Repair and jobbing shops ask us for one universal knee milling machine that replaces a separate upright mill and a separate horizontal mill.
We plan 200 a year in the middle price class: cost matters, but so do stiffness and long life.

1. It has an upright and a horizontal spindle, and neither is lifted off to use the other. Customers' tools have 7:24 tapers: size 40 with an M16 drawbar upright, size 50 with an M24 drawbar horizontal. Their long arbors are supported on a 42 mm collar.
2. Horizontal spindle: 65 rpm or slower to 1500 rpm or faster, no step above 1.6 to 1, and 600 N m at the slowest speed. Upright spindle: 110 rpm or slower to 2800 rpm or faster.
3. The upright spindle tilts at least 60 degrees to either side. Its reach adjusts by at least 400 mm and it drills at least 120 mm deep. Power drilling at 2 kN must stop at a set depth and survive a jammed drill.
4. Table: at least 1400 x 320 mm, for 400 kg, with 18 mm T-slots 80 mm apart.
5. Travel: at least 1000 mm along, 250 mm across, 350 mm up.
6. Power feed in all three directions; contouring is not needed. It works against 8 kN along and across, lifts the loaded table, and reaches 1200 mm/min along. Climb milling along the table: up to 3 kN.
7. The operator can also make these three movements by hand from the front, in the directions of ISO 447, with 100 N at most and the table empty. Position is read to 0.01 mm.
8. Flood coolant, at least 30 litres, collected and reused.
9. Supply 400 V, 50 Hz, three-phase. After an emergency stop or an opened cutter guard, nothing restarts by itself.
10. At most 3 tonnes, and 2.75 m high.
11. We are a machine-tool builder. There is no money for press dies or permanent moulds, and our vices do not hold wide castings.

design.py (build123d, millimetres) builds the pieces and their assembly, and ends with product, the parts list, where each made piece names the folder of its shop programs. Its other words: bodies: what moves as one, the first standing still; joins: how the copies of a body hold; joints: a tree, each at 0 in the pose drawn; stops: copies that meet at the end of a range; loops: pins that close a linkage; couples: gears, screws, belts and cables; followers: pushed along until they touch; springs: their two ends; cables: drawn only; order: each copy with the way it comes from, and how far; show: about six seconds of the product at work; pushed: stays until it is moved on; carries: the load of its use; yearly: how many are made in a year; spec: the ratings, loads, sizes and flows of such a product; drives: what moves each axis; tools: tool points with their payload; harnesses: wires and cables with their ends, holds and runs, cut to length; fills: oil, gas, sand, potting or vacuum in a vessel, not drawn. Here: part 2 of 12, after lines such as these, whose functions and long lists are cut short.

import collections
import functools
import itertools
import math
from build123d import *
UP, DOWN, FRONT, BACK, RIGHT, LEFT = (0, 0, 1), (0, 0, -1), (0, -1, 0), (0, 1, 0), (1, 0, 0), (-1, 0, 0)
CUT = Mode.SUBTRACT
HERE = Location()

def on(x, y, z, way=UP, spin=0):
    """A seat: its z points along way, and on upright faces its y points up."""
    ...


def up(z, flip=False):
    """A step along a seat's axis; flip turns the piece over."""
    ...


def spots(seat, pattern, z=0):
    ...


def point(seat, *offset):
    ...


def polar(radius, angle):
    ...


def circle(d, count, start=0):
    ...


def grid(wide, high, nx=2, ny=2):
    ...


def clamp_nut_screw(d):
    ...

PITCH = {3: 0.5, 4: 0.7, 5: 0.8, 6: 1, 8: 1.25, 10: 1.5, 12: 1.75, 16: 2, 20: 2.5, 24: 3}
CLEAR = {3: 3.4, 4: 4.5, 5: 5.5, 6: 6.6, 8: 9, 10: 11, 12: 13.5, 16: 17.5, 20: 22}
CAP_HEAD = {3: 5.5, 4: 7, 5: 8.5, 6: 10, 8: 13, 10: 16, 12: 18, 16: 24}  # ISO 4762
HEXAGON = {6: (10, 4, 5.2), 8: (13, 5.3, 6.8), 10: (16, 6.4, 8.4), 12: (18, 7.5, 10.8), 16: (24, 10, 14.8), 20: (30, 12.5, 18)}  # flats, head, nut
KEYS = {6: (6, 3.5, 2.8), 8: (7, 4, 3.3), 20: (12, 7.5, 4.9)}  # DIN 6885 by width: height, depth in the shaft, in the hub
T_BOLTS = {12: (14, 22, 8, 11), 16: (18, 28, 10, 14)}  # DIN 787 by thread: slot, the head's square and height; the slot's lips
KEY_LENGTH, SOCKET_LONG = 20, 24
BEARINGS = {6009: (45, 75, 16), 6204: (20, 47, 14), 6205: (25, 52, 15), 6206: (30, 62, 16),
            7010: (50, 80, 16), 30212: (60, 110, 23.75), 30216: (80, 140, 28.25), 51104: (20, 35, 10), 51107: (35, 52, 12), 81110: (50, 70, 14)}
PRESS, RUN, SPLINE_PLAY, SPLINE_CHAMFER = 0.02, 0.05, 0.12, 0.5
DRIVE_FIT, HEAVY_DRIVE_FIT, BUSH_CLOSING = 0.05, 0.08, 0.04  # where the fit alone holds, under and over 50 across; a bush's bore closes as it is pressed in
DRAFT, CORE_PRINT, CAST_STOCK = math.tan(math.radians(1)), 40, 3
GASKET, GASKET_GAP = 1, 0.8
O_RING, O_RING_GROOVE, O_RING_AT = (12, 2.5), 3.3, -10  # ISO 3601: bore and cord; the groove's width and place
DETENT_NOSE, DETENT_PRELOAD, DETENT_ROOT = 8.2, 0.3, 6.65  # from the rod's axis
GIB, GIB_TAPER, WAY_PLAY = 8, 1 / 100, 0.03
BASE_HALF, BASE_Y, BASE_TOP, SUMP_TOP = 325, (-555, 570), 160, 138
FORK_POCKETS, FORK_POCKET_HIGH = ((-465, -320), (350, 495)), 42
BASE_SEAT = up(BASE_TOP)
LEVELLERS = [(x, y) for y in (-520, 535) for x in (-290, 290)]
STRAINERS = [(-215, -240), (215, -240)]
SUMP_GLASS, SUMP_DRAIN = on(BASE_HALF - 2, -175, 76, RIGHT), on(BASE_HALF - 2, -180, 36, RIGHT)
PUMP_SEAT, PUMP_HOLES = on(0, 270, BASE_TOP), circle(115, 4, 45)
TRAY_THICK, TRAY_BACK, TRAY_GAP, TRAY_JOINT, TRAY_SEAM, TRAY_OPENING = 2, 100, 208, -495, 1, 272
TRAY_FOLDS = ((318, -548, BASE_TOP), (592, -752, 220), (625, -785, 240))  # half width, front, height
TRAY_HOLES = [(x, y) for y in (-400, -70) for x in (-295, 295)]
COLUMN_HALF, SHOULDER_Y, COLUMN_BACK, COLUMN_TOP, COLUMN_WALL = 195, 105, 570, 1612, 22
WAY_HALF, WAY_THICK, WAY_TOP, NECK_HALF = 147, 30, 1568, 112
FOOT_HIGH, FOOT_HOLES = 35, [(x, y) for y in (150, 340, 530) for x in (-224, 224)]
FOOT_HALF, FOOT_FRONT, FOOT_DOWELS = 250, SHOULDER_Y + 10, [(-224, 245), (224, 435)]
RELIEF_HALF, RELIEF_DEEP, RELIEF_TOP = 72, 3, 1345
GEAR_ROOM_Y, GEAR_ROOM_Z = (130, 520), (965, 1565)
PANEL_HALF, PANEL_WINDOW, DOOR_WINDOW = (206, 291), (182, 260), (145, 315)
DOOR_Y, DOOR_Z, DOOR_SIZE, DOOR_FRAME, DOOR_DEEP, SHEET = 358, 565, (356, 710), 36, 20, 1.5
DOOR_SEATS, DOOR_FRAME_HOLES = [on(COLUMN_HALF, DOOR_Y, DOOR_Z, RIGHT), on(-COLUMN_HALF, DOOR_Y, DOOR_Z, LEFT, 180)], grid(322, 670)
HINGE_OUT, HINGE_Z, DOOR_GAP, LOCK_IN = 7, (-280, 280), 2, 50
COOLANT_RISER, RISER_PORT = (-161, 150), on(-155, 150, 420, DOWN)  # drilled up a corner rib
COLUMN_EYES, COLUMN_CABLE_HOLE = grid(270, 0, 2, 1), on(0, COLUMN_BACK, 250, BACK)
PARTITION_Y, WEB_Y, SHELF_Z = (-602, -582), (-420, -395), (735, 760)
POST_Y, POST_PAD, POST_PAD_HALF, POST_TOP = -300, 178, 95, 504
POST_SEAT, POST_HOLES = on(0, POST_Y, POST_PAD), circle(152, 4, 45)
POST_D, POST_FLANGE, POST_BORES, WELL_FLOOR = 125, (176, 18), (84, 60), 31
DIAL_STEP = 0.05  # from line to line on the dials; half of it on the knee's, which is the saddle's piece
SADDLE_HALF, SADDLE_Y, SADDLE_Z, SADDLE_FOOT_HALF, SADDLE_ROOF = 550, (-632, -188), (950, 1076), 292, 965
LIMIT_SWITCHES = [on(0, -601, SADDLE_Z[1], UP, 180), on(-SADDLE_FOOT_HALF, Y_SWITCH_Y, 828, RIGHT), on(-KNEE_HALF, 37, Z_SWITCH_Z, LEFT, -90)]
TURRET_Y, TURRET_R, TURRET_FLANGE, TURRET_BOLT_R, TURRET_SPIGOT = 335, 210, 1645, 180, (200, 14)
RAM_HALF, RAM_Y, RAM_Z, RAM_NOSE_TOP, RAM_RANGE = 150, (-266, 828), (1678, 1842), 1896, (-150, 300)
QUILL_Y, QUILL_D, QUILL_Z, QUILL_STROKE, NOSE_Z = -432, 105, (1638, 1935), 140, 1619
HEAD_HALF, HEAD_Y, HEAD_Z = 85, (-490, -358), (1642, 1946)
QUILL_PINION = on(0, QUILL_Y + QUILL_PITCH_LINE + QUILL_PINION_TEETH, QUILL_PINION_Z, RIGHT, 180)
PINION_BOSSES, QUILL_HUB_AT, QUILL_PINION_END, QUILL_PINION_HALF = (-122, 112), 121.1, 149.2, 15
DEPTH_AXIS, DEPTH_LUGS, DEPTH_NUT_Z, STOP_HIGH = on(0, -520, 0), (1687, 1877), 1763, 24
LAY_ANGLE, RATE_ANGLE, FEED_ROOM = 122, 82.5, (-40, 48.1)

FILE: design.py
# The depth trip. Pulling the feed knob slides the fine feed gear into mesh, and the trip rod latches it. At depth the quill stop takes
# the depth rod and the trip rod down with it, and the trip spring throws the gear out.
TRIP_TRAVEL, TRIP_CATCH, TRIP_THROW, TRIP_GROOVE, FINE_KEY_AT = 2, 1.5, 7, (31, (36, 41)), 36
FEED_KNOB, TRIP_BUSH_Z, TRIP_LATCH_AT = on(-107, QUILL_Y, 1793, FRONT), (FEED_ROOM[1], QUILL_Y - HEAD_Y[0], 78), 71
TRIP_LATCH = on(0, 0, TRIP_LATCH_AT, FRONT)
TRIP_FORK_SCREW, DEPTH_NUT_SCREW, DEPTH_LUG_SCREW = on(-14, 0, 16, LEFT), on(0, -16, 5, FRONT), on(0, -547, 1890, FRONT)
TRIP_ARM, TRIP_ARM_THICK, DEPTH_ROD_TOP = DEPTH_AXIS * up(DEPTH_LUGS[0]), 8, DEPTH_LUGS[1] + 20
TRIP_ROD, DEPTH_SPRING = on(FEED_KNOB.position.X, QUILL_Y - TRIP_LATCH_AT, FEED_KNOB.position.Z - 4 + TRIP_CATCH, DOWN), TRIP_ARM * on(-19, 0, 5, DOWN)
TRIP_TIP = (TRIP_ARM.inverse() * TRIP_ROD).position
TRIP_ARM_SCREWS = [on(0, -16, TRIP_ARM_THICK / 2, FRONT), on(TRIP_TIP.X - 14, TRIP_TIP.Y, TRIP_ARM_THICK / 2, LEFT)]
TRIP_WIRE, TRIP_OUTER, TRIP_COILS, TRIP_FREE, TRIP_FITTED = 1.6, 12.5, 8, 42, 26  # 100 N against 50 N of friction at the gear
CONE_Z, CONE_R, CONE_SLOPE, CONE_PLAY, CONE_END = (-96, -78), 21, math.tan(math.radians(10)), 0.3, -172  # on the quill pinion
DISC_STACK, DISC_PRESS = 5.3, 1.7  # when the knob's bush meets the pinion's shoulder, the discs press with 2.6 kN and the cone slips at a feed force of 2.4 kN
CLUTCH_KNOB, SPRING_CASE = QUILL_PINION * up(CONE_END - DISC_STACK, True), QUILL_PINION * up(PINION_BOSSES[0], True)
CLOCK_STRIP, CLOCK_HOOKS, CLOCK_WOUND = (0.7, 40), (2.2, 4), 1260  # drawn as fitted, wound 3.5 turns: it lifts 190 N at the top and 260 N at the bottom
CLOCK_ROOM = CLOCK_STRIP[1] + 3
CLOCK_BENDS = [(116, 3.6), *[(180, 17.8 + 0.55 * k) for k in range(21)], (-86, -3.6)]  # angle and radius, from the inner hook outward


def bent(seat, bend):
    """Where a strip that runs along the seat's x stands after a bend."""
    return seat * Pos(0, bend[1]) * Rot(0, 0, bend[0]) * Pos(0, -bend[1])


CLOCK_SEATS = list(itertools.accumulate(CLOCK_BENDS, bent, initial=Pos(12.5, 3 - CLOCK_STRIP[0] / 2, CLOCK_ROOM / 2)))

# ---- Pendant, lamp and cabinet
ARM_POST, PENDANT_AT, ARM_Z, ARM_FOOT_Z = (-565, 380), (-395, -915), 1880, 1440
ARM_LONG = round(math.dist(ARM_POST, PENDANT_AT))
ARM_SEAT = on(*ARM_POST, ARM_Z, UP, math.degrees(math.atan2(PENDANT_AT[1] - ARM_POST[1], PENDANT_AT[0] - ARM_POST[0])))
ARM_ELBOWS, ELBOW_HOLES = [ARM_SEAT, ARM_SEAT * Pos(ARM_LONG, 0, 0) * Rot(0, 0, 180)], [(62, 0), (88, 0)]
ARM_BRACKET, ARM_BRACKET_HOLES = on(-COLUMN_HALF, ARM_POST[1], 1300, LEFT), grid(110, 120)
PENDANT_SIZE, PENDANT_TOP, PENDANT_TURN = (310, 420, 120), 1765, 62
PENDANT_NECK = on(*tuple(ARM_ELBOWS[1].position)[:2], PENDANT_TOP, UP, PENDANT_TURN)
PENDANT_FACE, NECK_HOLES = PENDANT_NECK * on(0, -PENDANT_SIZE[2] / 2, -PENDANT_SIZE[1] / 2, FRONT), circle(68, 4, 45)
READOUT_V, READOUT_HOLES, BUTTON_PLATE_V, BUTTON_PLATE_HOLES = 105, grid(226, 126), -100, grid(244, 174)
DEVICES = [(u, -75) for u in (-90, -45, 0, 45, 90)] + [(u, -140) for u in (-62, 0, 45, 90)]
PENDANT_HANDLE, HANDLE_SPAN = PENDANT_FACE * on(0, -PENDANT_SIZE[1] / 2, -25, FRONT), 250
LAMP_BASE = on(ARM_POST[0], ARM_POST[1] - 62, 1750)
LAMP_PIVOT = LAMP_BASE * Rot(0, 0, -72)
LAMP_ELBOW, LAMP_KNUCKLE = 325, on(470, 0, -160, BACK)  # on the lamp's arm
CABINET_SIZE, CABINET_Z = (600, 700, 215), 540
CABINET, CABINET_HOLES = on(0, COLUMN_BACK, CABINET_Z, BACK), grid(280, 650)
DOOR_RIMS = [(seat * up(DOOR_FRAME), DOOR_SIZE[0]) for seat in DOOR_SEATS] + [(CABINET * up(CABINET_SIZE[2]) * Rot(0, 0, 180), CABINET_SIZE[0])]  # right, left, cabinet
DOORS = [rim * up(DOOR_GAP + DOOR_DEEP, True) for rim, wide in DOOR_RIMS]
HINGES = [rim * on(wide / 2 + HINGE_OUT, v, DOOR_GAP / 2, FRONT) for rim, wide in DOOR_RIMS for v in HINGE_Z]
DOOR_LOCKS = [rim * Pos(LOCK_IN - wide / 2, 0, DOOR_GAP + DOOR_DEEP) * Rot(0, 0, angle) for (rim, wide), angle in zip(DOOR_RIMS, (0, 180, 180))]
TONGUES = [seat * Rot(0, 0, angle) * up(-36) for seat, angle in zip(DOOR_LOCKS, (180, 0, 0))]
TONGUE_THICK, LOCK_SQUARE = 3, 8
KEEPERS = [seat * Pos(LOCK_IN - SHEET, 0, 2 * TONGUE_THICK) for seat in TONGUES]
PLATE_OUT, PLATE_V, PLATE_HALF, PLATE_HOLES = 12, 35, (280, 300), grid(540, 576)
GEAR_PLATE = CABINET * Pos(0, PLATE_V, PLATE_OUT + 2)
SIDE_U, ROOF_V, FLOOR_V = CABINET_SIZE[0] / 2 - SHEET, CABINET_SIZE[1] / 2 - SHEET - PLATE_V, SHEET - CABINET_SIZE[1] / 2 - PLATE_V  # the cabinet's inside, from its plate
DOOR_W = CABINET_SIZE[2] + DOOR_GAP + DOOR_DEEP - SHEET - PLATE_OUT - 2
RAILS = [(-235, 90, 228), (-235, 90, 70), (-150, -20, -80), (-235, 235, -212)]  # from, to, height on the plate
RailDevice = collections.namedtuple("RailDevice", "wide high shoulder deep poles front", defaults=[None])  # front: from, to, half height, height
RAIL_DEVICES = {"clamp": RailDevice(8, 44, 28, 34, 1), "motor": RailDevice(45, 90, 50, 72, 3, (8, 20, 14, 8)), "servo": RailDevice(54, 82, 50, 70, 3, (3, 51, 4, 8)),
                "control": RailDevice(36, 82, 50, 70, 2, (3, 33, 4, 8)), "contactor": RailDevice(45, 76, 60, 84, 4, (22, 44, 20, 32)), "pump": RailDevice(45, 76, 60, 84, 4),
                "relay": RailDevice(30, 72, 28, 66, 4), "earth": RailDevice(6, 50, 36, 42, 1), "block": RailDevice(24, 50, 36, 42, 4)}
ROWS = [(-233, ["clamp", "motor", "servo", "motor", "motor", "control", "clamp"]), (-225, ["clamp", *["contactor"] * 4, "pump", "contactor", "clamp"]),
        (-140, ["clamp", *["relay"] * 3, "clamp"]), (-225, ["clamp", *["earth", "block"] * 5, *["block"] * 10, "earth", "earth", "clamp"])]
DUCTS, UPRIGHT_DUCT, LINK_DUCT = [(-235, 255, 150), (-235, 125, -10), (-235, 255, -152), (-235, 255, -275)], (-295, 195, -250), (14, 126, 105)
DUCT_HALF, DUCT_SLOT, DUCT_PITCH = 12.5, 8, 15
TRANSFORMER, TRANSFORMER_HOLES = Pos(180, RAILS[0][2], 0), grid(96, 76)
SUPPLY, SUPPLY_HOLES = Pos(55, RAILS[2][2], 0), grid(110, 0, 2, 1)
SERVO_DRIVE, SERVO_DRIVE_HOLES = Pos(195, -35, 0), grid(0, 196, 1, 2)
EARTH_BAR, EARTH_BAR_HOLES = Pos(-195, -75, 0), grid(0, 50, 1, 2)
CABINET_FAN, CABINET_VENT, FAN_DEEP = on(300, 680, 750, RIGHT), on(-300, 690, 270, LEFT), 35
ISOLATOR, CABINET_LAMPS = on(-300, 675, 800, LEFT), [on(300, 655, z, RIGHT) for z in (865, 828)]
DOOR_SWITCH_DROP, DOOR_SWITCH_REACH = 18, 22.5
DOOR_SWITCH = GEAR_PLATE * Pos(-165, ROOF_V - DOOR_SWITCH_DROP, DOOR_W - DOOR_SWITCH_REACH) * Rot(0, 0, 90)
EARTH_BOSSES, LUG_THICK = [GEAR_PLATE * seat * up(-SHEET) for seat in (on(-SIDE_U, -345, 110, RIGHT), on(-225, -345, DOOR_W, DOWN))], 0.8
EARTH_WASHERS = [seat * up(PLATE_OUT + lugs * LUG_THICK) for seat, lugs in zip(EARTH_BOSSES, (2, 1))]

CABINET_TOP, CABINET_FOOT = (CABINET_Z + side * CABINET_SIZE[1] / 2 for side in (1, -1))
CABINET_GLANDS = [on(x, y, CABINET_TOP) for x, y in ((215, 735), (-210, 712), (-262, 749))]  # head motor, main motor, pendant
GUARD_GLAND, MAINS_GLAND, GROMMETS = on(215, 685, CABINET_TOP), on(-265, 675, CABINET_FOOT, DOWN), [on(-300, y, 850, LEFT) for y in (612, 632)]
SADDLE_ELBOW, CABINET_ELBOW = on(SADDLE_HALF, -581, 976, RIGHT), on(262, 625, CABINET_FOOT, DOWN, 180)
SWITCH_WIRE_HOLE, SADDLE_WIRE_WAY = on(22, SADDLE_ELBOW.position.Y, SADDLE_Z[1]), 10
CROSS_GLAND, LIMIT_SOCKET = LIMIT_SWITCHES[1] * on(0, -3, -6, DOWN), on(32, 0, 22, RIGHT)
JUNCTION_DEEP, JUNCTION_LID, JUNCTION_BOSS = 49, 8, 30
JUNCTION_STRIP = Pos(0, 34, 16)
JUNCTION_GLANDS, JUNCTION_ELBOW = [(on(45, 0, 28, RIGHT), 20), (on(-20, -57, 34, FRONT), 20), (on(15, -57, 28, FRONT), 36)], on(-45, 20, 30, LEFT, 180)
SERVO_WIRE_HOLE = on(-120, PARTITION_Y[0], 600, FRONT)
HEAD_MOTOR_ELBOW = Rot(0, 0, 62) * on(112, 42, 112, BACK, -25)  # on the motor
ENTRY_BUSH, ENTRY_WAYS = COLUMN_CABLE_HOLE * up(SHEET), [(-11, -6, 6.4), (0, 9, 12), (9, -7, 11.4)]  # pump, knee, scales
POST_BUSH = on(*ARM_POST, ARM_FOOT_Z - 10)
LEAD_CLIPS = [on(-COLUMN_HALF, y, z, LEFT, spin) for y, z, spin in ((130, 900, 0), (400, 1087, 90), (480, 1142, 90))]  # oiler twice, lamp
RAM_CLIP, COLUMN_CLIPS, BASE_CLIP = on(-100, 248, RAM_Z[1], UP, 90), [on(COLUMN_HALF, 154, z, RIGHT, 180) for z in (455, 680)], on(278, 430, BASE_TOP)
CABLE_CLIPS, SADDLE_CLIPS = [RAM_CLIP, *COLUMN_CLIPS, BASE_CLIP], [on(273, SADDLE_Y[1], 985, BACK, 180), on(150, SADDLE_Y[1], 1064, BACK, 90)]
SCALE_GLAND = on(COLUMN_HALF, 163, 900, RIGHT)
TIE_HIGH, CLIP_D = 5, 12
CLIP_EYE, CLAMP_EYE = on(-CLIP_D / 2 - 8, 0, CLIP_D / 2 + 2, BACK), on(-12, 0, 3, BACK)
TIE_MOUNTS = {
    **{f"{name} {place}": GEAR_PLATE * on(side * SIDE_U, v, w, LEFT if side > 0 else RIGHT) for place, v in (("upper", 70), ("lower", -200))
       for name, side, w in (("head", -1, 172), ("guard", -1, 140), ("leads", 1, 45), ("mains", 1, 91), ("main", 1, 128), ("pendant", 1, 165))},
    "main floor": GEAR_PLATE * on(60, FLOOR_V, 100, BACK),
    "pendant floor": GEAR_PLATE * on(140, FLOOR_V, 165, BACK),
    "readout": PENDANT_FACE * on(0, READOUT_V + 20, -45, DOWN, 90),
    "post": on(ARM_POST[0], ARM_POST[1] - 38, 1560, FRONT, 90),
    "loop": on(CABINET_SIZE[0] / 2, 752, 650, RIGHT, 90),
}


# ======== Features. Each acts on the piece that is being built.
def outline(points):
    """A sketch through the corners (u, v) or (u, v, radius)."""
    corners, path = [Vector(p[0], p[1]) for p in points], []
    for k, (point, here) in enumerate(zip(points, corners)):
        if len(point) < 3:
            path.append((here,))
            continue
        before, after = (corners[k - 1] - here).normalized(), (corners[(k + 1) % len(corners)] - here).normalized()
        half = math.acos(before.dot(after)) / 2
        leg = point[2] / math.tan(half)
        path.append((here + before * leg, here + (before + after).normalized() * (point[2] / math.sin(half) - point[2]), here + after * leg))
    return joined(path)


def joined(path):
    """A face bounded by corners and three-point arcs, with straight lines between them."""
    edges = []
    for this, following in zip(path, path[1:] + path[:1]):
        if len(this) == 3:
            edges.append(Edge.make_three_point_arc(*this))
        if (Vector(this[-1]) - Vector(following[0])).length > 1e-5:
            edges.append(Edge.make_line(this[-1], following[0]))
    return Face(Wire(edges))


def span(size):
    return size if isinstance(size, tuple) else (-size, size)


def across(axis, at):
    return {"X": Plane.YZ.offset(at), "Y": Plane.XZ.offset(-at), "Z": Plane.XY.offset(at)}[axis].location


def prism(axis, points, length, mode=Mode.ADD, seat=HERE):
    """An outline extruded along X (y, z), Y (x, z) or Z (x, y). length: (from, to), or a half length."""
    start, end = sorted(span(length))
    place = seat * across(axis, end if axis == "Y" else start)
    extrude(outline(points).moved(place), end - start, dir=Plane(place).z_dir, mode=mode)


def drafted(axis, points, parting, ends, grow=0, mode=Mode.ADD, seat=HERE):
    """A cast form. The outline, grown all round, lies on the parting and narrows toward each of the ends."""
    edge = outline(points).outer_wire()
    rim = lambda at, by: (edge.offset_2d(by, Kind.INTERSECTION) if abs(by) > 1e-6 else edge).moved(seat * across(axis, at))
    halves = [Solid.make_loft([rim(parting, grow), rim(end, grow - DRAFT * abs(end - parting))], ruled=True) for end in ends]
    for form in [Part() + halves] if mode == Mode.INTERSECT else halves:
        add(form, mode=mode)


def oblong(u, v, r=0):
    (u0, u1), (v0, v1) = span(u), span(v)
    return [(a, b, r) if r else (a, b) for a, b in ((u0, v0), (u1, v0), (u1, v1), (u0, v1))]


def block(x, y, z, r=0, axis="Z", mode=Mode.ADD, seat=HERE):
    """A box between limits, its edges along the axis rounded by r."""
    u, v, length = {"X": (y, z, x), "Y": (x, z, y), "Z": (x, y, z)}[axis]
    prism(axis, oblong(u, v, r), length, mode, seat)


def both(points):
    """The right half of a symmetric outline, and its mirror image."""
    return points + [(-p[0], *p[1:]) for p in reversed(points)]


def keeled(half, ends, r):
    """The plan of a casting that is parted on x = 0: its front and back stand out by the draft in the middle."""
    right = [(half, y, r) for y in ends]
    return [(0, ends[0] - DRAFT * half), *right, (0, ends[1] + DRAFT * half), *both(right)[2:]]


def lying(shape, z0, z1, seat=HERE, at=0):
    """A cast disc (its diameter) or prism (its outline) that is drawn from the sand along the seat's x. Its ends have their size at x = at."""
    with BuildPart(mode=Mode.PRIVATE) as form:
        if isinstance(shape, list):
            prism("Z", shape, (z0 - 10, z1 + 10))
        else:
            rod(shape, z0 - 10, z1 + 10)
        size = form.part.bounding_box()
        reach = max(size.max.X, -size.min.X) + 1
        prism("Y", both([(x, z + side * DRAFT * (at - x)) for x, z, side in ((0, z0, -1), (reach, z0, -1), (reach, z1, 1), (0, z1, 1))]), 3000, Mode.INTERSECT)
    add(form.part.moved(seat))


def pattern(solid, seats, mode):
    add([solid.moved(seat) for seat in (seats if isinstance(seats, list) else [seats])], mode=mode)


def rod(d, z0, z1, seats=HERE, mode=Mode.ADD):
    pattern(Solid.make_cylinder(d / 2, z1 - z0, Plane.XY.offset(z0)), seats, mode)


def bore(d, z0, z1, seats=HERE):
    rod(d, z0, z1, seats, CUT)


def turned(points, seats=HERE, mode=Mode.ADD):
    """A profile (radius, z) revolved about each seat's axis."""
    pattern(Solid.revolve(outline(points).moved(Plane.XZ.location), 360, Axis.Z), seats, mode)


def stepped(start, *steps, hole=0, edge=0.5, seats=HERE, mode=Mode.ADD):
    """A shaft or bore from start, in steps of (diameter, up to z); a shaft is chamfered at both ends."""
    edge, points, z = edge * (mode != CUT), [], start
    for d, end in steps:
        points, z = points + [(d / 2, z), (d / 2, end)], end
    if edge:
        points = [(points[0][0] - edge, start), (points[0][0], start + edge), *points[1:-1], (points[-1][0], z - edge), (points[-1][0] - edge, z)]
    r, lead_in = hole / 2, edge * (hole > 0)
    turned([(r + lead_in, start), *points, (r + lead_in, z), *([(r, z - lead_in), (r, start + lead_in)] if lead_in else [])], seats, mode)


def tapped(seats, d, depth, pitch=None):
    """Blind threads, with the core drill's run-out and point."""
    pitch = pitch or PITCH[d]
    core, drilled_to = (d - pitch) / 2, depth + 2 * pitch
    turned([(0, 0), (d / 2, 0), (d / 2, -depth), (core, -depth), (core, -drilled_to), (0, -drilled_to - 0.6 * core)], seats, CUT)


def drilled(holes, d, thick, sink=0, seat=HERE):
    """Clearance holes through a flange from z = 0 to thick, counterbored by sink."""
    steps = [(CLEAR[d], thick - sink), (CAP_HEAD[d] + 1 + (d > 6), thick)] if sink else [(CLEAR[d], thick)]
    stepped(0, *steps, seats=spots(seat, holes), mode=CUT)


def hexagon(flats, z0, z1, mode=Mode.ADD, seat=HERE):
    prism("Z", circle(flats / math.cos(math.pi / 6), 6), (z0, z1), mode, seat)


def key_at(d, z, wide=8):
    """Where a parallel key lies in a shaft."""
    return Pos(d / 2 - KEYS[wide][1], 0, z) * Rot(0, 90, 0)


def keyseat(d, z, wide=8, length=KEY_LENGTH, angle=0):
    block(length / 2, wide / 2, (0, KEYS[wide][0]), wide / 2, mode=CUT, seat=Rot(0, 0, angle) * key_at(d, z, wide))


def fitted_bore(d, z0, z1):
    """A through bore with a lead-in at each end."""
    turned([(0, z0), (d / 2 + 0.5, z0), (d / 2, z0 + 0.5), (d / 2, z1 - 0.5), (d / 2 + 0.5, z1), (0, z1)], mode=CUT)


def keyway(d, z0, z1, wide=8, angle=0, play=0):
    block((0, d / 2 + KEYS[wide][2]), (wide + play) / 2, (z0, z1), mode=CUT, seat=Rot(0, 0, angle))


def keyed_bore(d, z0, z1, wide=8, fit=-PRESS, play=0):
    fitted_bore(d + fit, z0, z1)
    keyway(d, z0, z1, wide, play=play)


def o_ring_groove(z):
    turned(oblong((O_RING[0] / 2, O_RING[0]), (z - O_RING_GROOVE / 2, z + O_RING_GROOVE / 2)), mode=CUT)


def circlip_groove(z):
    """DIN 471, for a shaft of 45."""
    turned(oblong((21.25, 23), (z - 0.05, z + 1.8)), mode=CUT)


def detent_notches(places):
    """Vees of 120 degrees round a fork rod."""
    turned([(DETENT_ROOT, 0), *[(DETENT_ROOT + u, v) for u, v in (polar(4, -60), polar(4, 60))]], [up(z) for z in places], CUT)


def oil_groove(seat, length):
    """Along the seat's x, in a sliding face."""
    block(length, 2, (-1, 0), 2, mode=CUT, seat=seat)


def spline(size, z0, z1, fit=0, mode=Mode.ADD):
    """Six straight-sided splines, centred on the minor diameter. A hub's lands are chamfered, and one that slides has more play at tips and flanks."""
    play, edge = SPLINE_PLAY if fit > 0 else fit, SPLINE_CHAMFER * (mode == CUT)
    minor, major, half = ((s + more) / 2 for s, more in zip(size, (fit, play, play)))
    tip, foot, root = (math.degrees(math.asin(v / r)) for v, r in ((half, major), (half, minor + edge), (half + edge, minor)))
    path = []
    for a in range(0, 360, 60):
        crest, land = tuple(polar(major, a + b) for b in (-tip, 0, tip)), tuple(polar(minor, a + b) for b in (root, 30, 60 - root))
        path += [crest, (polar(minor + edge, a + foot),), land, (polar(minor + edge, a + 60 - foot),)] if edge else [crest, land]
    extrude(joined(path).moved(up(z0)), z1 - z0, dir=UP, mode=mode)


def flank(module, count, thin=0.06):
    """Three points of a 20 degree involute flank: (radius, angle from the tooth's middle)."""
    pitch = module * count / 2
    base = pitch * math.cos(math.radians(20))
    involute = lambda r: math.tan(math.acos(base / r)) - math.acos(base / r)
    half = (math.pi / 2 - thin) / count + involute(pitch)
    return [(r, math.degrees(half - involute(r))) for r in (max(base, pitch - 1.25 * module), pitch, pitch + module)]


def gear_outline(module, count, thin=0.06, rise=0):
    side, root, path = [(r + rise, a * (r / (r + rise))) for r, a in flank(module, count, thin)], module * (count / 2 - 1.25) + rise, []
    for k in range(count):
        a = 360 * k / count
        path += [(polar(root, a - side[0][1]),), tuple(polar(r, a - b) for r, b in side), tuple(polar(r, a + b) for r, b in reversed(side)), (polar(root, a + side[0][1]),)]
    return joined(path)


def teeth(module, count, z0, z1, edge=0):
    """A spur gear's disc, with a tooth on +x; edge chamfers the tips of a gear that slides into mesh."""
    extrude(gear_outline(module, count).moved(up(z0)), z1 - z0, dir=UP)
    if edge:
        tip = module * (count / 2 + 1)
        turned([(tip - 2 * edge, z0 - edge), (tip + 2 * edge, z0 - edge), (tip + 2 * edge, z1 + edge), (tip - 2 * edge, z1 + edge),
                (tip + edge, z1 - 2 * edge), (tip + edge, z0 + 2 * edge)], mode=CUT)


def worm_lead(gearing):
    return math.pi * gearing.module * gearing.starts


def worm_teeth(gearing, z0, z1, pitch_d=0):
    """A worm wheel's disc, its teeth slanted at the worm's lead angle; half way up, one lies on +x."""
    twist = math.degrees((z1 - z0) * gearing.starts / gearing.d / gearing.teeth)
    rim = gear_outline(pitch_d / gearing.teeth or gearing.module, gearing.teeth).outer_wire()
    add(Solid.make_loft([rim.moved(up(z) * Rot(0, 0, angle)) for z, angle in ((z0, -twist), (z1, twist))], ruled=True))


def throated_teeth(gearing, z0, z1):
    """The same, with teeth that rise toward both faces to wrap round the worm."""
    module, count, half, rims = gearing.module, gearing.teeth, (z1 - z0) / 2, []
    for z in (-half, 0, half):
        rise, twist = 0.8 * z * z / (gearing.d + 2 * module), math.degrees(2 * z * gearing.starts / gearing.d / count)
        rims.append(gear_outline(module, count, 0.1, rise).outer_wire().moved(up(z0 + half + z) * Rot(0, 0, twist)))
    add(Solid.make_loft(rims))


def worm_thread(gearing, middle, half):
    """Right-handed, with a gap on +x at the middle."""
    pitch, r = math.pi * gearing.module, gearing.d / 2
    side = [(r + h, pitch / 4 + 0.03 + h * math.tan(math.radians(20))) for h in (1.1 * gearing.module, -1.25 * gearing.module)]
    section = outline(side + [(radius, -z) for radius, z in reversed(side)]).moved(Plane.XZ.location)
    groove = Solid.sweep(section, Wire([Edge.make_helix(worm_lead(gearing), worm_lead(gearing), r)]), is_frenet=True)
    turns = math.ceil(half / pitch + 0.4)
    for k in range(1 - turns - gearing.starts, turns):
        pattern(groove, up(middle + k * pitch), CUT)


def bevel_teeth(module, count, mate, face, back):
    """A straight bevel gear with its apex at the origin, a tooth on +x and its back at z = back."""
    cone, heel = math.atan2(count, mate), module * math.hypot(count, mate) / 2
    virtual = count / math.cos(cone)
    side = [(polar(r, a)[0] - module * virtual / 2, polar(r, a)[1]) for r, a in flank(module, virtual, 0.1)]
    foot = (-1.6 * module, side[0][1])
    sections = []
    for distance in (heel, heel - face):
        f = distance / heel
        path = [((foot[0] * f, -foot[1] * f),), tuple((u * f, -v * f) for u, v in side), tuple((u * f, v * f) for u, v in reversed(side)), ((foot[0] * f, foot[1] * f),)]
        sections.append(joined(path).moved(Rot(0, math.degrees(cone), 0) * up(distance)).outer_wire())
    root = cone - math.atan(1.25 * module / heel)
    (r0, z0), (r1, z1) = ((d * math.sin(root), d * math.cos(root)) for d in (heel - face - 0.5, heel + 0.8))
    turned([(0, z0), (r0, z0), (r1, z1), (r1, back), (0, back)])
    pattern(Solid.make_loft(sections, ruled=True), [Rot(0, 0, 360 * k / count) for k in range(count)], Mode.ADD)


def rack_gaps(module, gaps, half_wide, seat):
    """Tooth gaps along a seat's x, which lies on the pitch line; the teeth point to +z."""
    half = lambda z: module * (math.pi / 4 + 0.03) + z * math.tan(math.radians(20))
    section = outline(both([(half(-1.25 * module), -1.25 * module), (half(1.5 * module), 1.5 * module)])).moved(Plane.XZ.offset(-half_wide).location)
    pattern(Solid.extrude(section, (0, -2 * half_wide, 0)), [seat * Pos(k * math.pi * module, 0, 0) for k in gaps], CUT)


def pulley_radius(pitch, count):
    return (pitch * count / math.pi - {5: 1.14, 8: 1.37}[pitch]) / 2


def pulley_teeth(pitch, count, z0, z1):
    """A timing pulley's disc with round grooves, HTD 5M or 8M."""
    r, deep = pulley_radius(pitch, count), {5: 2.1, 8: 3.4}[pitch]
    wide, path = 0.33 * pitch, []
    half = math.degrees(math.asin(wide / r))
    for k in range(count):
        a = 360 * k / count
        path += [tuple(Vector(u, v).rotate(Axis.Z, a) for u, v in ((r - deep + wide, -wide), (r - deep, 0), (r - deep + wide, wide))),
                 tuple(polar(r, a + b) for b in (half, 180 / count, 360 / count - half))]
    extrude(joined(path).moved(up(z0)), z1 - z0, dir=UP)


def belt_loop(r0, r1, centres):
    """The outline round two wheels, the second one along +x."""
    a = math.degrees(math.acos((r0 - r1) / centres))
    return joined([tuple(polar(r0, b) for b in (a, 180, -a)), tuple(Vector(polar(r1, b)) + Vector(centres, 0) for b in (-a, 0, a))])


def folded(points, t, r=None):
    """The section of a sheet that lies to the left of a line of points, bent to an inside radius r."""
    r, line, near, far = r or t, [Vector(p) for p in points], [], []
    ways = [(b - a).normalized() for a, b in zip(line, line[1:])]
    for p, a, b in zip(line, ways[:1] + ways, ways + ways[-1:]):
        q, turn = p + Vector(-a.Y - b.Y, a.X + b.X) * (t / (1 + a.dot(b))), a.cross(b).Z
        radii = ((), ()) if abs(turn) < 1e-9 else ((r + t,), (r,)) if turn > 0 else ((r,), (r + t,))
        near.append((p.X, p.Y, *radii[0]))
        far.append((q.X, q.Y, *radii[1]))
    return near + far[::-1]


def pan(wide, high, deep, t):
    """A sheet on z = 0 with its four edges folded up."""
    for axis, across, along in (("Y", wide, high), ("X", high, wide)):
        prism(axis, folded([(-across / 2, deep), (-across / 2, 0), (across / 2, 0), (across / 2, deep)], t), along / 2 - 2 * t)
    for side in (-1, 1):  # the flanges close the corners
        block((side * (wide / 2 - t), side * wide / 2), high / 2, (2 * t + 0.5, deep))
        block(wide / 2 - t - 0.5, (side * (high / 2 - t), side * high / 2), (2 * t + 0.5, deep))


def bent_rod(d, points, radius, hole=0):
    with BuildLine() as path:
        FilletPolyline(*points, radius=radius)
    with BuildSketch(Plane(points[0], z_dir=Vector(points[1]) - Vector(points[0]))) as section:
        Circle(d / 2)
        if hole:
            Circle(hole / 2, mode=CUT)
    sweep(section.sketch, path.line)


def engraved_line(radius):
    """The section of a vee, 0.3 deep, in a round face."""
    return [(radius - 0.3, 0), (radius + 0.2, -0.5), (radius + 0.2, 0.5)]


def ticks(radius, z0, z1, angles, seat=HERE):
    """Engraved lines on a round scale; each fifth is longer."""
    for length, chosen in ((z1 - z0, angles[::5]), (0.6 * (z1 - z0), [a for k, a in enumerate(angles) if k % 5])):
        pattern(Solid.extrude(outline(engraved_line(radius)).moved(up(z0)), (0, 0, length)), [seat * Rot(0, 0, a) for a in chosen], CUT)


def dial_angles(lead):
    count = round(lead / DIAL_STEP)
    return [360 * k / count for k in range(count)]


def facet(corners, t):
    """A flat of a sheet, on top of its corners (x, y, z)."""
    face = Face(Wire.make_polygon(corners))
    add(Solid.extrude(face, face.normal_at() * math.copysign(t, face.normal_at().Z)))


def wedge(axis, thin_end, thick_end, ends, mode=Mode.ADD):
    """A tapered strip between two sections across X or Y, or across Z."""
    near, far = ([point(across(axis, at), *corner) for corner in section] for section, at in zip((thin_end, thick_end), ends))
    sides = [near, far, *([near[k - 1], near[k], far[k], far[k - 1]] for k in range(len(near)))]
    add(Solid(Shell([Face(Wire.make_polygon(side)) for side in sides])), mode=mode)


def ring_slot_section(d):
    """Its walls keep the square head of a T-slot bolt from turning."""
    slot, square, head, lips = T_BOLTS[d]
    return both([(slot / 2, 0), (slot / 2, -lips), (square / 2 + 1.5, -lips), (square / 2 + 1.5, -lips - head - 2)])


def ring_slot(d, radius, seat):
    turned([(radius + u, z) for u, z in ring_slot_section(d)], seat, CUT)


# ======== Standard parts
@functools.cache
def make_cap_screw(d, length):
    with BuildPart() as screw:
        stepped(-length, (d, 0), (CAP_HEAD[d], d), edge=0.07 * d)
        hexagon({3: 2.5, 4: 3, 5: 4, 6: 5, 8: 6, 10: 8, 12: 10, 16: 14}[d], 0.45 * d, d, CUT)
    return screw.part


@functools.cache
def make_button_screw(d, length):
    with BuildPart() as screw:
        head = {4: 7.6, 5: 9.5, 6: 10.5, 8: 14}[d] / 2
        turned([(0, -length), (d / 2, -length), (d / 2, 0), (head, 0), (head, 0.08 * d), (0.6 * head, 0.55 * d, 0.3 * d), (0, 0.55 * d)])
        hexagon({4: 2.5, 5: 3, 6: 4, 8: 5}[d], 0.2 * d, d, CUT)
    return screw.part


@functools.cache
def make_bolt(d, length):
    with BuildPart() as bolt:
        rod(d, -length, 0)
        hexagon(HEXAGON[d][0], 0, HEXAGON[d][1])
    return bolt.part


@functools.cache
def make_set_screw(d, length):
    with BuildPart() as screw:
        stepped(-length, (d, 0))
        hexagon(d / 2, -d / 2, 0, CUT)
    return screw.part


@functools.cache
def make_nut(d):
    with BuildPart() as nut:
        hexagon(HEXAGON[d][0], 0, HEXAGON[d][2])
        bore(d, 0, HEXAGON[d][2])
    return nut.part


@functools.cache
def make_pin(d, z0, z1, hole=0):
    """A dowel, stud, washer or spacer."""
    with BuildPart() as pin:
        stepped(z0, (d, z1), hole=hole, edge=0.3)
    return pin.part


@functools.cache
def make_key(wide=8, length=KEY_LENGTH):
    with BuildPart() as key:
        block(length / 2, wide / 2, (0, KEYS[wide][0]), wide / 2)
    return key.part


@functools.cache
def make_lock_nut(d, outside, high):
    with BuildPart() as nut:
        stepped(0, (outside - 7, 1), (outside, high), hole=d, edge=0.3)
        for angle in range(0, 360, 90):
            block((outside / 2 - 2, outside), 2.5, (0, high), mode=CUT, seat=Rot(0, 0, angle))
    return nut.part


@functools.cache
def make_clamp_nut(d):
    """A slotted nut that a set screw and a brass pad lock on its thread."""
    with BuildPart() as nut:
        add(make_lock_nut(d, d + 20, 11))
        bore(6, -12, 1, clamp_nut_screw(d))
    return nut.part


@functools.cache
def make_t_bolt(d, length):
    """The origin lies in the face of the slot."""
    _, square, head, lips = T_BOLTS[d]
    with BuildPart() as bolt:
        block(square / 2, square / 2, (-lips - head, -lips), 1.5)
        rod(d, -lips, length - lips)
    return bolt.part

@functools.cache
def make_inner_ring(number):
    """The ring that turns with the shaft; of a thrust bearing, the shaft washer with the balls."""
    d, outside, wide = BEARINGS[number]
    with BuildPart() as ring:
        if number > 50000:
            stepped(0.3 * wide, (outside - 4, 0.7 * wide), (outside - 0.4, wide), hole=d, edge=0.3)
        elif number > 30000:
            turned([(d / 2, 2), (0.5 * d + 0.31 * (outside - d), 2), (0.5 * d + 0.42 * (outside - d), wide - 4), (0.5 * d + 0.25 * (outside - d), wide), (d / 2, wide, 2)])
        else:
            stepped(0, (d + 0.32 * (outside - d), wide), hole=d)
    return ring.part


@functools.cache
def make_outer_ring(number):
    d, outside, wide = BEARINGS[number]
    with BuildPart() as ring:
        if number > 50000:
            stepped(0, (outside, 0.3 * wide), hole=d + 1, edge=0.3)
        elif number > 30000:
            small, large = (0.5 * d + f * (outside - d) + 0.04 for f in (0.31, 0.42))
            turned([(small, 0), (outside / 2, 0), (outside / 2, wide - 4), (large, wide - 4), (small, 2)])
        else:
            stepped(0, (outside, wide), hole=d + 0.32 * (outside - d) + 0.1, edge=0.3)
    return ring.part


@functools.cache
def make_clamp_lever(d, stud, reach):
    hub = 0.26 * reach
    with BuildPart() as lever:
        turned([(0, -stud), (d / 2, -stud), (d / 2, 0), (0.38 * hub, 0), (0.38 * hub, 0.3 * hub), (hub / 2, 0.3 * hub), (0.45 * hub, 1.35 * hub, 1.5), (0, 1.35 * hub)])
        for x, z, wide, thick in ((0.2 * hub, 0.9 * hub, 0.55 * hub, 0.55 * hub), (reach, 1.8 * hub, 0.62 * hub, 0.34 * hub)):
            with BuildSketch(Plane((x, 0, z), BACK, RIGHT)):
                RectangleRounded(wide, thick, 0.13 * hub)
        loft()
        for y in (-0.12 * hub, 0, 0.12 * hub):  # ribs of the grip
            prism("Y", [(x * reach, z * hub) for x, z in ((0.68, 1.55), (0.98, 1.8), (0.98, 1.98), (0.68, 1.73))], (y - 0.025 * hub, y + 0.025 * hub))
        rod(0.5 * hub, 1.35 * hub, 1.42 * hub)  # the screw that keeps the handle on its stud
        hexagon(0.2 * hub, 1.3 * hub, 1.42 * hub, CUT)
    return lever.part


@functools.cache
def make_bush(d, outside, length):
    """A flanged bronze bush; the flange lies above z = 0."""
    with BuildPart() as bush:
        stepped(-length, (outside, 0), (outside + 6, 4.9), hole=d + RUN + BUSH_CLOSING, edge=0.8)
    return bush.part


@functools.cache
def make_shaft_seal(d, outside, wide):
    """DIN 3760 A; the oil is on the side of +z."""
    case = [(0.93, 0), (1, 0.1), (1, 0.9), (0.93, 1), (0.76, 1), (0.72, 0.95), (0.72, 0.28)]
    lip = [(0.3, 0.28), (0.25, 0.42), (0.4, 0.6), (0.36, 0.88), (0.3, 0.95), (0.23, 0.95), (0, 0.72), (0.205, 0.28), (0.22, 0)]
    with BuildPart() as seal:
        turned([(d / 2 + a * (outside - d) / 2, b * wide) for a, b in case] + [(d / 2 + a * wide, b * wide) for a, b in lip])
    return seal.part


@functools.cache
def make_o_ring(d=O_RING[0], cord=O_RING[1]):
    with BuildPart() as ring:
        Torus((d + cord) / 2, cord / 2)
    return ring.part


@functools.cache
def make_circlip():
    with BuildPart() as ring:
        rod(50, 0, 1.75, Pos(0, 0.9))
        block(7.8, (-27, -15), (0, 1.75), 0.7)
        bore(42.5, 0, 1.75)
        block(2.8, (-30, 0), (0, 1.75), mode=CUT)
        bore(2.5, 0, 1.75, spots(Pos(0, -24.6), grid(10.6, 0, 2, 1)))
    return ring.part


BORE_CLIP_T = 1.75  # ring thickness
BORE_CLIP_LUG = 6.4  # height of the lugs, across the ring
BORE_CLIP_B = 4.4  # ring's width opposite the gap
BORE_CLIP_HOLE = 2.5  # plier holes
BORE_CLIP_GROOVE = 49.5  # groove diameter
BORE_CLIP_GAP = 7.3  # gap between the lugs, fitted


def make_bore_clip_ring():
    outer = BORE_CLIP_GROOVE / 2  # it presses on the groove's floor
    reach, across = outer - BORE_CLIP_LUG + BORE_CLIP_HOLE, BORE_CLIP_GAP / 2 + BORE_CLIP_HOLE  # a plier hole from the middle of the ring, and of the gap
    turn = math.asin(across / reach)
    with BuildPart() as ring:
        with BuildSketch() as flat:
            Circle(outer + BORE_CLIP_B)
            with Locations((0, -0.2 * BORE_CLIP_B)):
                Circle(outer - 0.8 * BORE_CLIP_B, mode=Mode.SUBTRACT)  # off centre: the ring thins towards its lugs
            with Locations(Location((0, 0, 0), (0, 0, math.degrees(turn)))):
                with Locations((-BORE_CLIP_GAP / 4, -outer)):
                    Rectangle(2 * BORE_CLIP_HOLE + BORE_CLIP_GAP / 2, 2 * BORE_CLIP_LUG)
            mirror(about=Plane.YZ)
            Circle(outer, mode=Mode.INTERSECT)
            Rectangle(BORE_CLIP_GAP, 2 * outer, align=(Align.CENTER, Align.MAX), mode=Mode.SUBTRACT)
            fillet(flat.vertices(), 0.2 * BORE_CLIP_B)
            with Locations(*[(side * across, -reach * math.cos(turn)) for side in (-1, 1)]):
                Circle(BORE_CLIP_HOLE / 2, mode=Mode.SUBTRACT)  # for the pliers
        extrude(amount=BORE_CLIP_T)
    return ring.part


def make_disc_springs():
    """Two of DIN 2093 B 40, rim to rim."""
    half = DISC_STACK / 2
    with BuildPart() as springs:
        turned([(10.2, 0), (11.5, 0), (20, half - 1.5), (20, half + 1.5), (11.5, DISC_STACK), (10.2, DISC_STACK), (10.2, DISC_STACK - 1.5), (19, half), (10.2, 1.5)])
    return springs.part


@functools.cache
def make_oil_nipple():
    """DIN 71412 A, M6."""
    with BuildPart() as nipple:
        turned([(0, -5.5), (3, -5.5), (3, 4), (2.2, 6), (3.25, 7.5), (2, 10), (0, 10)])
        hexagon(7, 0, 3)
    return nipple.part


@functools.cache
def make_meter_unit():
    """An orifice behind a non-return valve, on the end of a 4 mm pipe."""
    with BuildPart() as unit:
        stepped(-8, (8, 14))
        hexagon(10, -6, 4)
        stepped(-8, (4, 0), (1, 14), mode=CUT)
    return unit.part


@functools.cache
def make_lined_bush():
    with BuildPart() as bush:
        stepped(-11, (17, 0), (23, 1), hole=15, edge=0.2)
    return bush.part


def make_star_knob():
    with BuildPart() as knob:
        turned([(0, 0), (13, 0), (13, 21), (31.5, 21, 2), (31.5, 35, 3), (12, 42, 30), (0, 42)])
        bore(19, 20, 42, spots(HERE, circle(70, 7)))
        bore(12, 0, 22)
    return knob.part


def make_switch_plunger(d, long):
    """Its round tip lies at the origin."""
    with BuildPart() as plunger:
        turned([(0, -long), ((d - RUN) / 2, -long), ((d - RUN) / 2, 0, 0.4 * d), (0, 0)])
    return plunger.part


def make_guard_switch():
    with BuildPart() as switch:
        stepped(-15, (12, 0), (16, 40))
        hexagon(17, 0, 5)
        bore(6, -15, -2)
    return switch.part


@functools.cache
def make_ball_plunger():
    with BuildPart() as body:
        stepped(-16, (8, 0), edge=0.6)
        stepped(-9.9, (4.6, -0.3), (4.45, 0), mode=CUT)
        block(4, 0.6, (-16, -14.5), mode=CUT)
    return body.part


@functools.cache
def make_detent_ball():
    with BuildPart() as ball:
        with Locations((0, 0, -0.75)):
            Sphere(2.25)
    return ball.part


@functools.cache
def make_hose_end():
    """G3/4, with its swaged ferrule."""
    with BuildPart() as end:
        stepped(-12, (26.44, 0), (28, 40))
        hexagon(30, 0, 8)
        stepped(-12, (15, 8), (8, 40), mode=CUT)
    return end.part


def make_pipe_clamp():
    """DIN 1596, for a 6 mm pipe that lies 12 beside its screw."""
    with BuildPart() as clamp:
        prism("Y", [(7, 0), (7, 1), (-8, 1, 0.5), (-8, 7, 4), (-16, 7, 4), (-16, 1), (-15, 1), (-15, 6, 3), (-9, 6, 3), (-9, 0, 1.5)], 6)
        drilled([(0, 0)], 5, 1)
    return clamp.part


@functools.cache
def make_sight_glass():
    with BuildPart() as glass:
        stepped(-9, (20, 0), (28, 2))
        hexagon(24, 2, 9)
        bore(16, 6, 9)
    return glass.part


@functools.cache
def make_breather_plug():
    """M16x1.5; the air leaves through a filter and holes in the flats."""
    with BuildPart() as plug:
        stepped(-12, (16, 0), (24, 2))
        hexagon(24, 2, 12)
        bore(8, -12, 9)
        bore(3, -13, 13, on(0, 0, 6.5, BACK))
    return plug.part


@functools.cache
def make_gland(thread, hole):
    with BuildPart() as gland:
        stepped(-9, (thread, 0), (thread + 3, 22))
        hexagon(thread + 4, 0, 6)
        stepped(-9, (hole, 16), (thread - 4.5, 22), mode=CUT)
    return gland.part


def make_grommet(d, long, ways):
    """A flanged rubber bush; ways: u, v and diameter of each hole."""
    with BuildPart() as grommet:
        stepped(-long, (d, 0), (1.25 * d + 2, 2))
        for u, v, hole in ways:
            bore(hole, -long, 2, Pos(u, v))
    return grommet.part


def make_p_clip():
    with BuildPart() as clip:
        block((CLIP_EYE.position.X - 1, 5), 6, (0, 2), 3)
        rod(CLIP_D + 3.8, -7, 7, CLIP_EYE)
        bore(CLIP_D, -7, 7, CLIP_EYE * Pos(0, 0.1))
        drilled([(0, 0)], 5, 2)
    return clip.part


def make_tie_mount():
    with BuildPart() as mount:
        block(9.5, 9.5, (0, 1.5), 2)
        block(5, 4, (1.5, TIE_HIGH))
        block(2.6, 4, (1.5, 3.5), mode=CUT)
    return mount.part


def make_panel_nut(thread):
    with BuildPart() as nut:
        hexagon(thread + 5, 0, 4)
        bore(thread, 0, 4)
    return nut.part


@functools.cache
def make_elbow(thread, body, hole=0):
    """A screwed elbow for conduit or hose, with its outlet toward -y."""
    outlet = elbow_outlet(body).position
    with BuildPart() as elbow:
        rod(thread, -10, 0)
        hexagon(body + 2, 0, 5)
        if hole:
            bore(hole, -10, 5)
        bent_rod(body, [(0, 0, 4), (0, 0, outlet.Z), tuple(outlet)], 0.55 * body, hole)
        if hole:
            bore(body - 5, -3, 0, elbow_outlet(body))
    return elbow.part


def elbow_outlet(body):
    return on(0, -1.3 * body, 0.6 * body + 6, FRONT)


def conduit_socket(seat, d):
    """A conduit fitting that comes with its unit."""
    stepped(-1, (d + 3, 8), (d, SOCKET_LONG), seats=seat)


@functools.cache
def make_timing_belt(pitch, small, large, centres, wide):
    with BuildPart() as belt:
        r0, r1 = pulley_radius(pitch, small), pulley_radius(pitch, large)
        extrude(belt_loop(r0 + 0.3 * pitch, r1 + 0.3 * pitch, centres), wide, dir=UP)
        extrude(belt_loop(r0, r1, centres), wide, dir=UP, mode=CUT)
    return belt.part


@functools.cache
def make_hinge_half(moving):
    """A weld-on hinge along z; the leaves lie on x = -HINGE_OUT."""
    with BuildPart() as half:
        if moving:
            rod(13, -15, 15)
            block((-HINGE_OUT, -3), (1, 16), 15)
            bore(7.1, -15, 15)
        else:
            stepped(-32, (13, -15.05), (7, 15.05), (13, 32))
            for side in (-1, 1):
                block((-HINGE_OUT, -3), (-16, -1), (side * 15.05, side * 31))
    return half.part


# ======== Pieces of one pattern in several sizes
@functools.cache
def make_gear(module, count, wide, d, hub=0, long=0, key=8, edge=0):
    """A spur gear, pressed on its shaft over a key; the hub lies above the teeth."""
    with BuildPart() as gear:
        teeth(module, count, 0, wide, edge=edge)
        if hub:
            rod(hub, wide, long)
        keyed_bore(d, 0, max(wide, long), key)
    return gear.part


@functools.cache
def make_splined_gear(module, count, wide, size, fit, hub=0, long=0, edge=0):
    with BuildPart() as gear:
        teeth(module, count, 0, wide, edge=edge)
        if hub:
            rod(hub, wide, long)
        spline(size, 0, max(wide, long), fit, CUT)
    return gear.part


@functools.cache
def make_plug(d, long, recess=0, centred=False):
    """Closes a bore flush, and bears on the bearing's outer ring."""
    with BuildPart() as plug:
        stepped(-long, (d + (DRIVE_FIT if d < 50 else HEAVY_DRIVE_FIT), 0))
        if recess:
            bore(recess, -long, 2 - long)
        if long > 15:
            tapped(HERE, 6, 8)  # for the puller
        if centred:
            turned([(0, -3), (1.75, 0), (0, 0)], mode=CUT)
    return plug.part


def make_cover(wide, high, t, holes, d, r=3):
    with BuildPart() as cover:
        block(wide / 2, high / 2, (0, t), r)
        drilled(holes, d, t, d + 0.5 if t > d + 3 else 0)
    return cover.part


def make_gasket(half, r, window, holes, d):
    with BuildPart() as gasket:
        block(*half, (0, GASKET), r)
        block(*window, (0, GASKET), r + 5, mode=CUT)
        drilled(holes, d, GASKET)
    return gasket.part


def make_keep_plate(inner, outer, long, thick, lip, holes):
    """Holds a slide on its box way; the lip on +x is ground back by the running clearance."""
    with BuildPart() as plate:
        block((-outer, inner), long / 2, (0, thick))
        block((lip, inner), long / 2, (0, WAY_PLAY), mode=CUT)
        drilled(holes, 12, thick, 13)
    return plate.part


# ======== Base and column
def sump():
    """The cored room of the base."""
    with BuildPart() as room:
        prism("X", [(-537, 56, 8), (-306, 56, 8), (-298, 22, 8), (328, 22, 8), (336, 56, 8), (552, 56, 8), (552, SUMP_TOP, 8), (-537, SUMP_TOP, 8)], BASE_HALF - 18)
        fillet(room.edges().group_by(Axis.X)[0] + room.edges().group_by(Axis.X)[-1], 6)
        for x in (-150, 150):  # ribs, with the coolant passing under them
            block((x - 7, x + 7), (-540, 555), (FORK_POCKET_HIGH + 8, SUMP_TOP), mode=CUT)
        bore(60, 0, SUMP_TOP, spots(HERE, LEVELLERS))
        bore(50, 110, SUMP_TOP, spots(HERE, FOOT_HOLES))
        bore(86, 0, SUMP_TOP, on(0, POST_Y, 0))  # a dry well for the lift screw
    return room.part


def fork_pockets(floor=0):
    for y0, y1 in FORK_POCKETS:
        prism("X", [(y0 + floor / 3, floor), (y1 - floor / 7, floor), (y1 - 6, FORK_POCKET_HIGH, 10), (y0 + 14, FORK_POCKET_HIGH, 14)], BASE_HALF, CUT)
    for ends in ((BASE_Y[0] + 20, -400), (420, BASE_Y[1] - 20)):
        drafted("Z", oblong(BASE_HALF - 70, ends, 15), floor, [FORK_POCKET_HIGH], mode=CUT)


BASE_OUTLINE, BASE_PARTING, BASE_EDGE = oblong(BASE_HALF, BASE_Y, 18), FORK_POCKET_HIGH + 14, 5
POST_PAD_OUTLINE = oblong(POST_PAD_HALF, POST_PAD_HALF, 6)


def make_base():
    with BuildPart() as base:
        drafted("Z", BASE_OUTLINE, BASE_PARTING, (0, BASE_TOP))
        fillet(base.edges().group_by(Axis.Z)[-1], BASE_EDGE)
        fork_pockets()
        add(sump(), mode=CUT)
        prism("Z", POST_PAD_OUTLINE, (BASE_TOP - POST_PAD, 0), seat=POST_SEAT)
        bore(50, WELL_FLOOR - POST_PAD, 0, POST_SEAT)
        tapped(spots(POST_SEAT, POST_HOLES), 12, 21)
        tapped(spots(BASE_SEAT, FOOT_HOLES), 16, 33)
        tapped(BASE_CLIP, 5, 12)
        bore(20, -16, 0, spots(BASE_SEAT, FOOT_DOWELS))
        tapped(spots(BASE_SEAT, TRAY_HOLES) + spots(PUMP_SEAT, PUMP_HOLES), 6, 16)
        stepped(0, (18, 120), (16, BASE_TOP), seats=spots(HERE, LEVELLERS), mode=CUT)
        stepped(-25, (80, -2), (97, 0), seats=spots(BASE_SEAT, STRAINERS), mode=CUT)
        bore(100, -25, 0, PUMP_SEAT)
        stepped(-22, (20, 0), (34, 3), seats=SUMP_GLASS, mode=CUT)
        stepped(-22, (16, 0), (34, 3), seats=SUMP_DRAIN, mode=CUT)
    return base.part


def make_tray_front():
    """The chip tray is welded from three sheets, each with a flange on the base, a slope and a lip."""
    x0, y0, z0 = TRAY_FOLDS[0]
    with BuildPart() as tray:
        block(x0 - TRAY_SEAM, (y0, TRAY_JOINT), (z0, z0 + TRAY_THICK))
        for near, far in zip(TRAY_FOLDS, TRAY_FOLDS[1:]):
            facet(both([(x - TRAY_SEAM, y, z) for x, y, z in (near, far)]), TRAY_THICK)
        bore(34, 0, TRAY_THICK, spots(BASE_SEAT, LEVELLERS[:2]))
    return tray.part


def make_right_tray_side():
    """Its end wall closes the tray beside the column."""
    t, back = TRAY_THICK, TRAY_BACK - 2 * TRAY_THICK
    (x0, y0, z0), (x1, y1, z1), (x2, y2, z2) = TRAY_FOLDS
    slope, long = on(x0, 0, z0) * Rot(0, -math.degrees(math.atan2(z1 - z0, x1 - x0)), 0), math.hypot(x1 - x0, z1 - z0)
    with BuildPart() as tray:
        prism("Z", [(x0, TRAY_JOINT), (x0, back), (TRAY_GAP, back), (TRAY_GAP, -30, 10), (TRAY_OPENING, -30, 10), (TRAY_OPENING, TRAY_JOINT)], (z0, z0 + t))
        for (xa, ya, za), (xb, yb, zb) in zip(TRAY_FOLDS, TRAY_FOLDS[1:]):
            facet([(xa, ya + TRAY_SEAM, za), (xa, back, za), (xb, back, zb), (xb, yb + TRAY_SEAM, zb)], t)
        prism("X", folded([(back - t, 0), (TRAY_BACK, 0), (TRAY_BACK, 3 * t)], t), (t, long - t), seat=slope)
        foot = [point(slope, u, 0, 2 * t)[::2] for u in (t, long - t)]
        prism("Y", [(TRAY_GAP, z0 + t), (x0 - 12, z0 + t), *foot, (x2 - 2 * t, z2), (TRAY_GAP, z2)], (TRAY_BACK - t, TRAY_BACK))
        drilled(TRAY_HOLES, 6, t, seat=BASE_SEAT)
    return tray.part


def make_left_tray_side():
    return mirror(make_right_tray_side(), Plane.YZ)


def make_strainer():
    with BuildPart() as strainer:
        rod(96, 0, 2)
        bore(26, 0, 2)
        bore(4, 0, 2, spots(HERE, circle(42, 12) + circle(56, 16) + circle(70, 20)))
    return strainer.part


TURRET_OUTLINE = both([(WAY_HALF, 0), (WAY_HALF, SHOULDER_Y, 6), (COLUMN_HALF, SHOULDER_Y, 10), (COLUMN_HALF, COLUMN_BACK, 10)])


def turret_outline(z0, z1):
    """The column's head and the turret on it share one outline."""
    prism("Z", TURRET_OUTLINE, (z0, z1))
    rod(2 * TURRET_R, z0, z1, on(0, TURRET_Y, 0))


def coolant_rib():
    block((-COLUMN_HALF, -135), (SHOULDER_Y, 170), (RISER_PORT.position.Z, COLUMN_TOP), 16, mode=CUT)


def pump_room():
    """The lower core of the column."""
    inside, back = COLUMN_HALF - COLUMN_WALL, COLUMN_BACK - COLUMN_WALL
    with BuildPart() as room:
        prism("Z", both([(88, 32, 10), (88, GEAR_ROOM_Y[0], 10), (inside, GEAR_ROOM_Y[0], 10), (inside, back, 10)]), (BASE_TOP - 20, GEAR_ROOM_Z[0] - COLUMN_WALL))
        fillet(room.edges().group_by(Axis.Z)[-1], 8)
        block(78, (32, 76), (900, RELIEF_TOP), 10, "Y")  # lightens the neck behind the ways
        block(55, (-20, 35), (212, 295), 8, "Y")  # core window
        coolant_rib()
        for seat in DOOR_SEATS:
            block(*DOOR_WINDOW, (-COLUMN_WALL - 1, CORE_PRINT), 25, seat=seat)
    return room.part
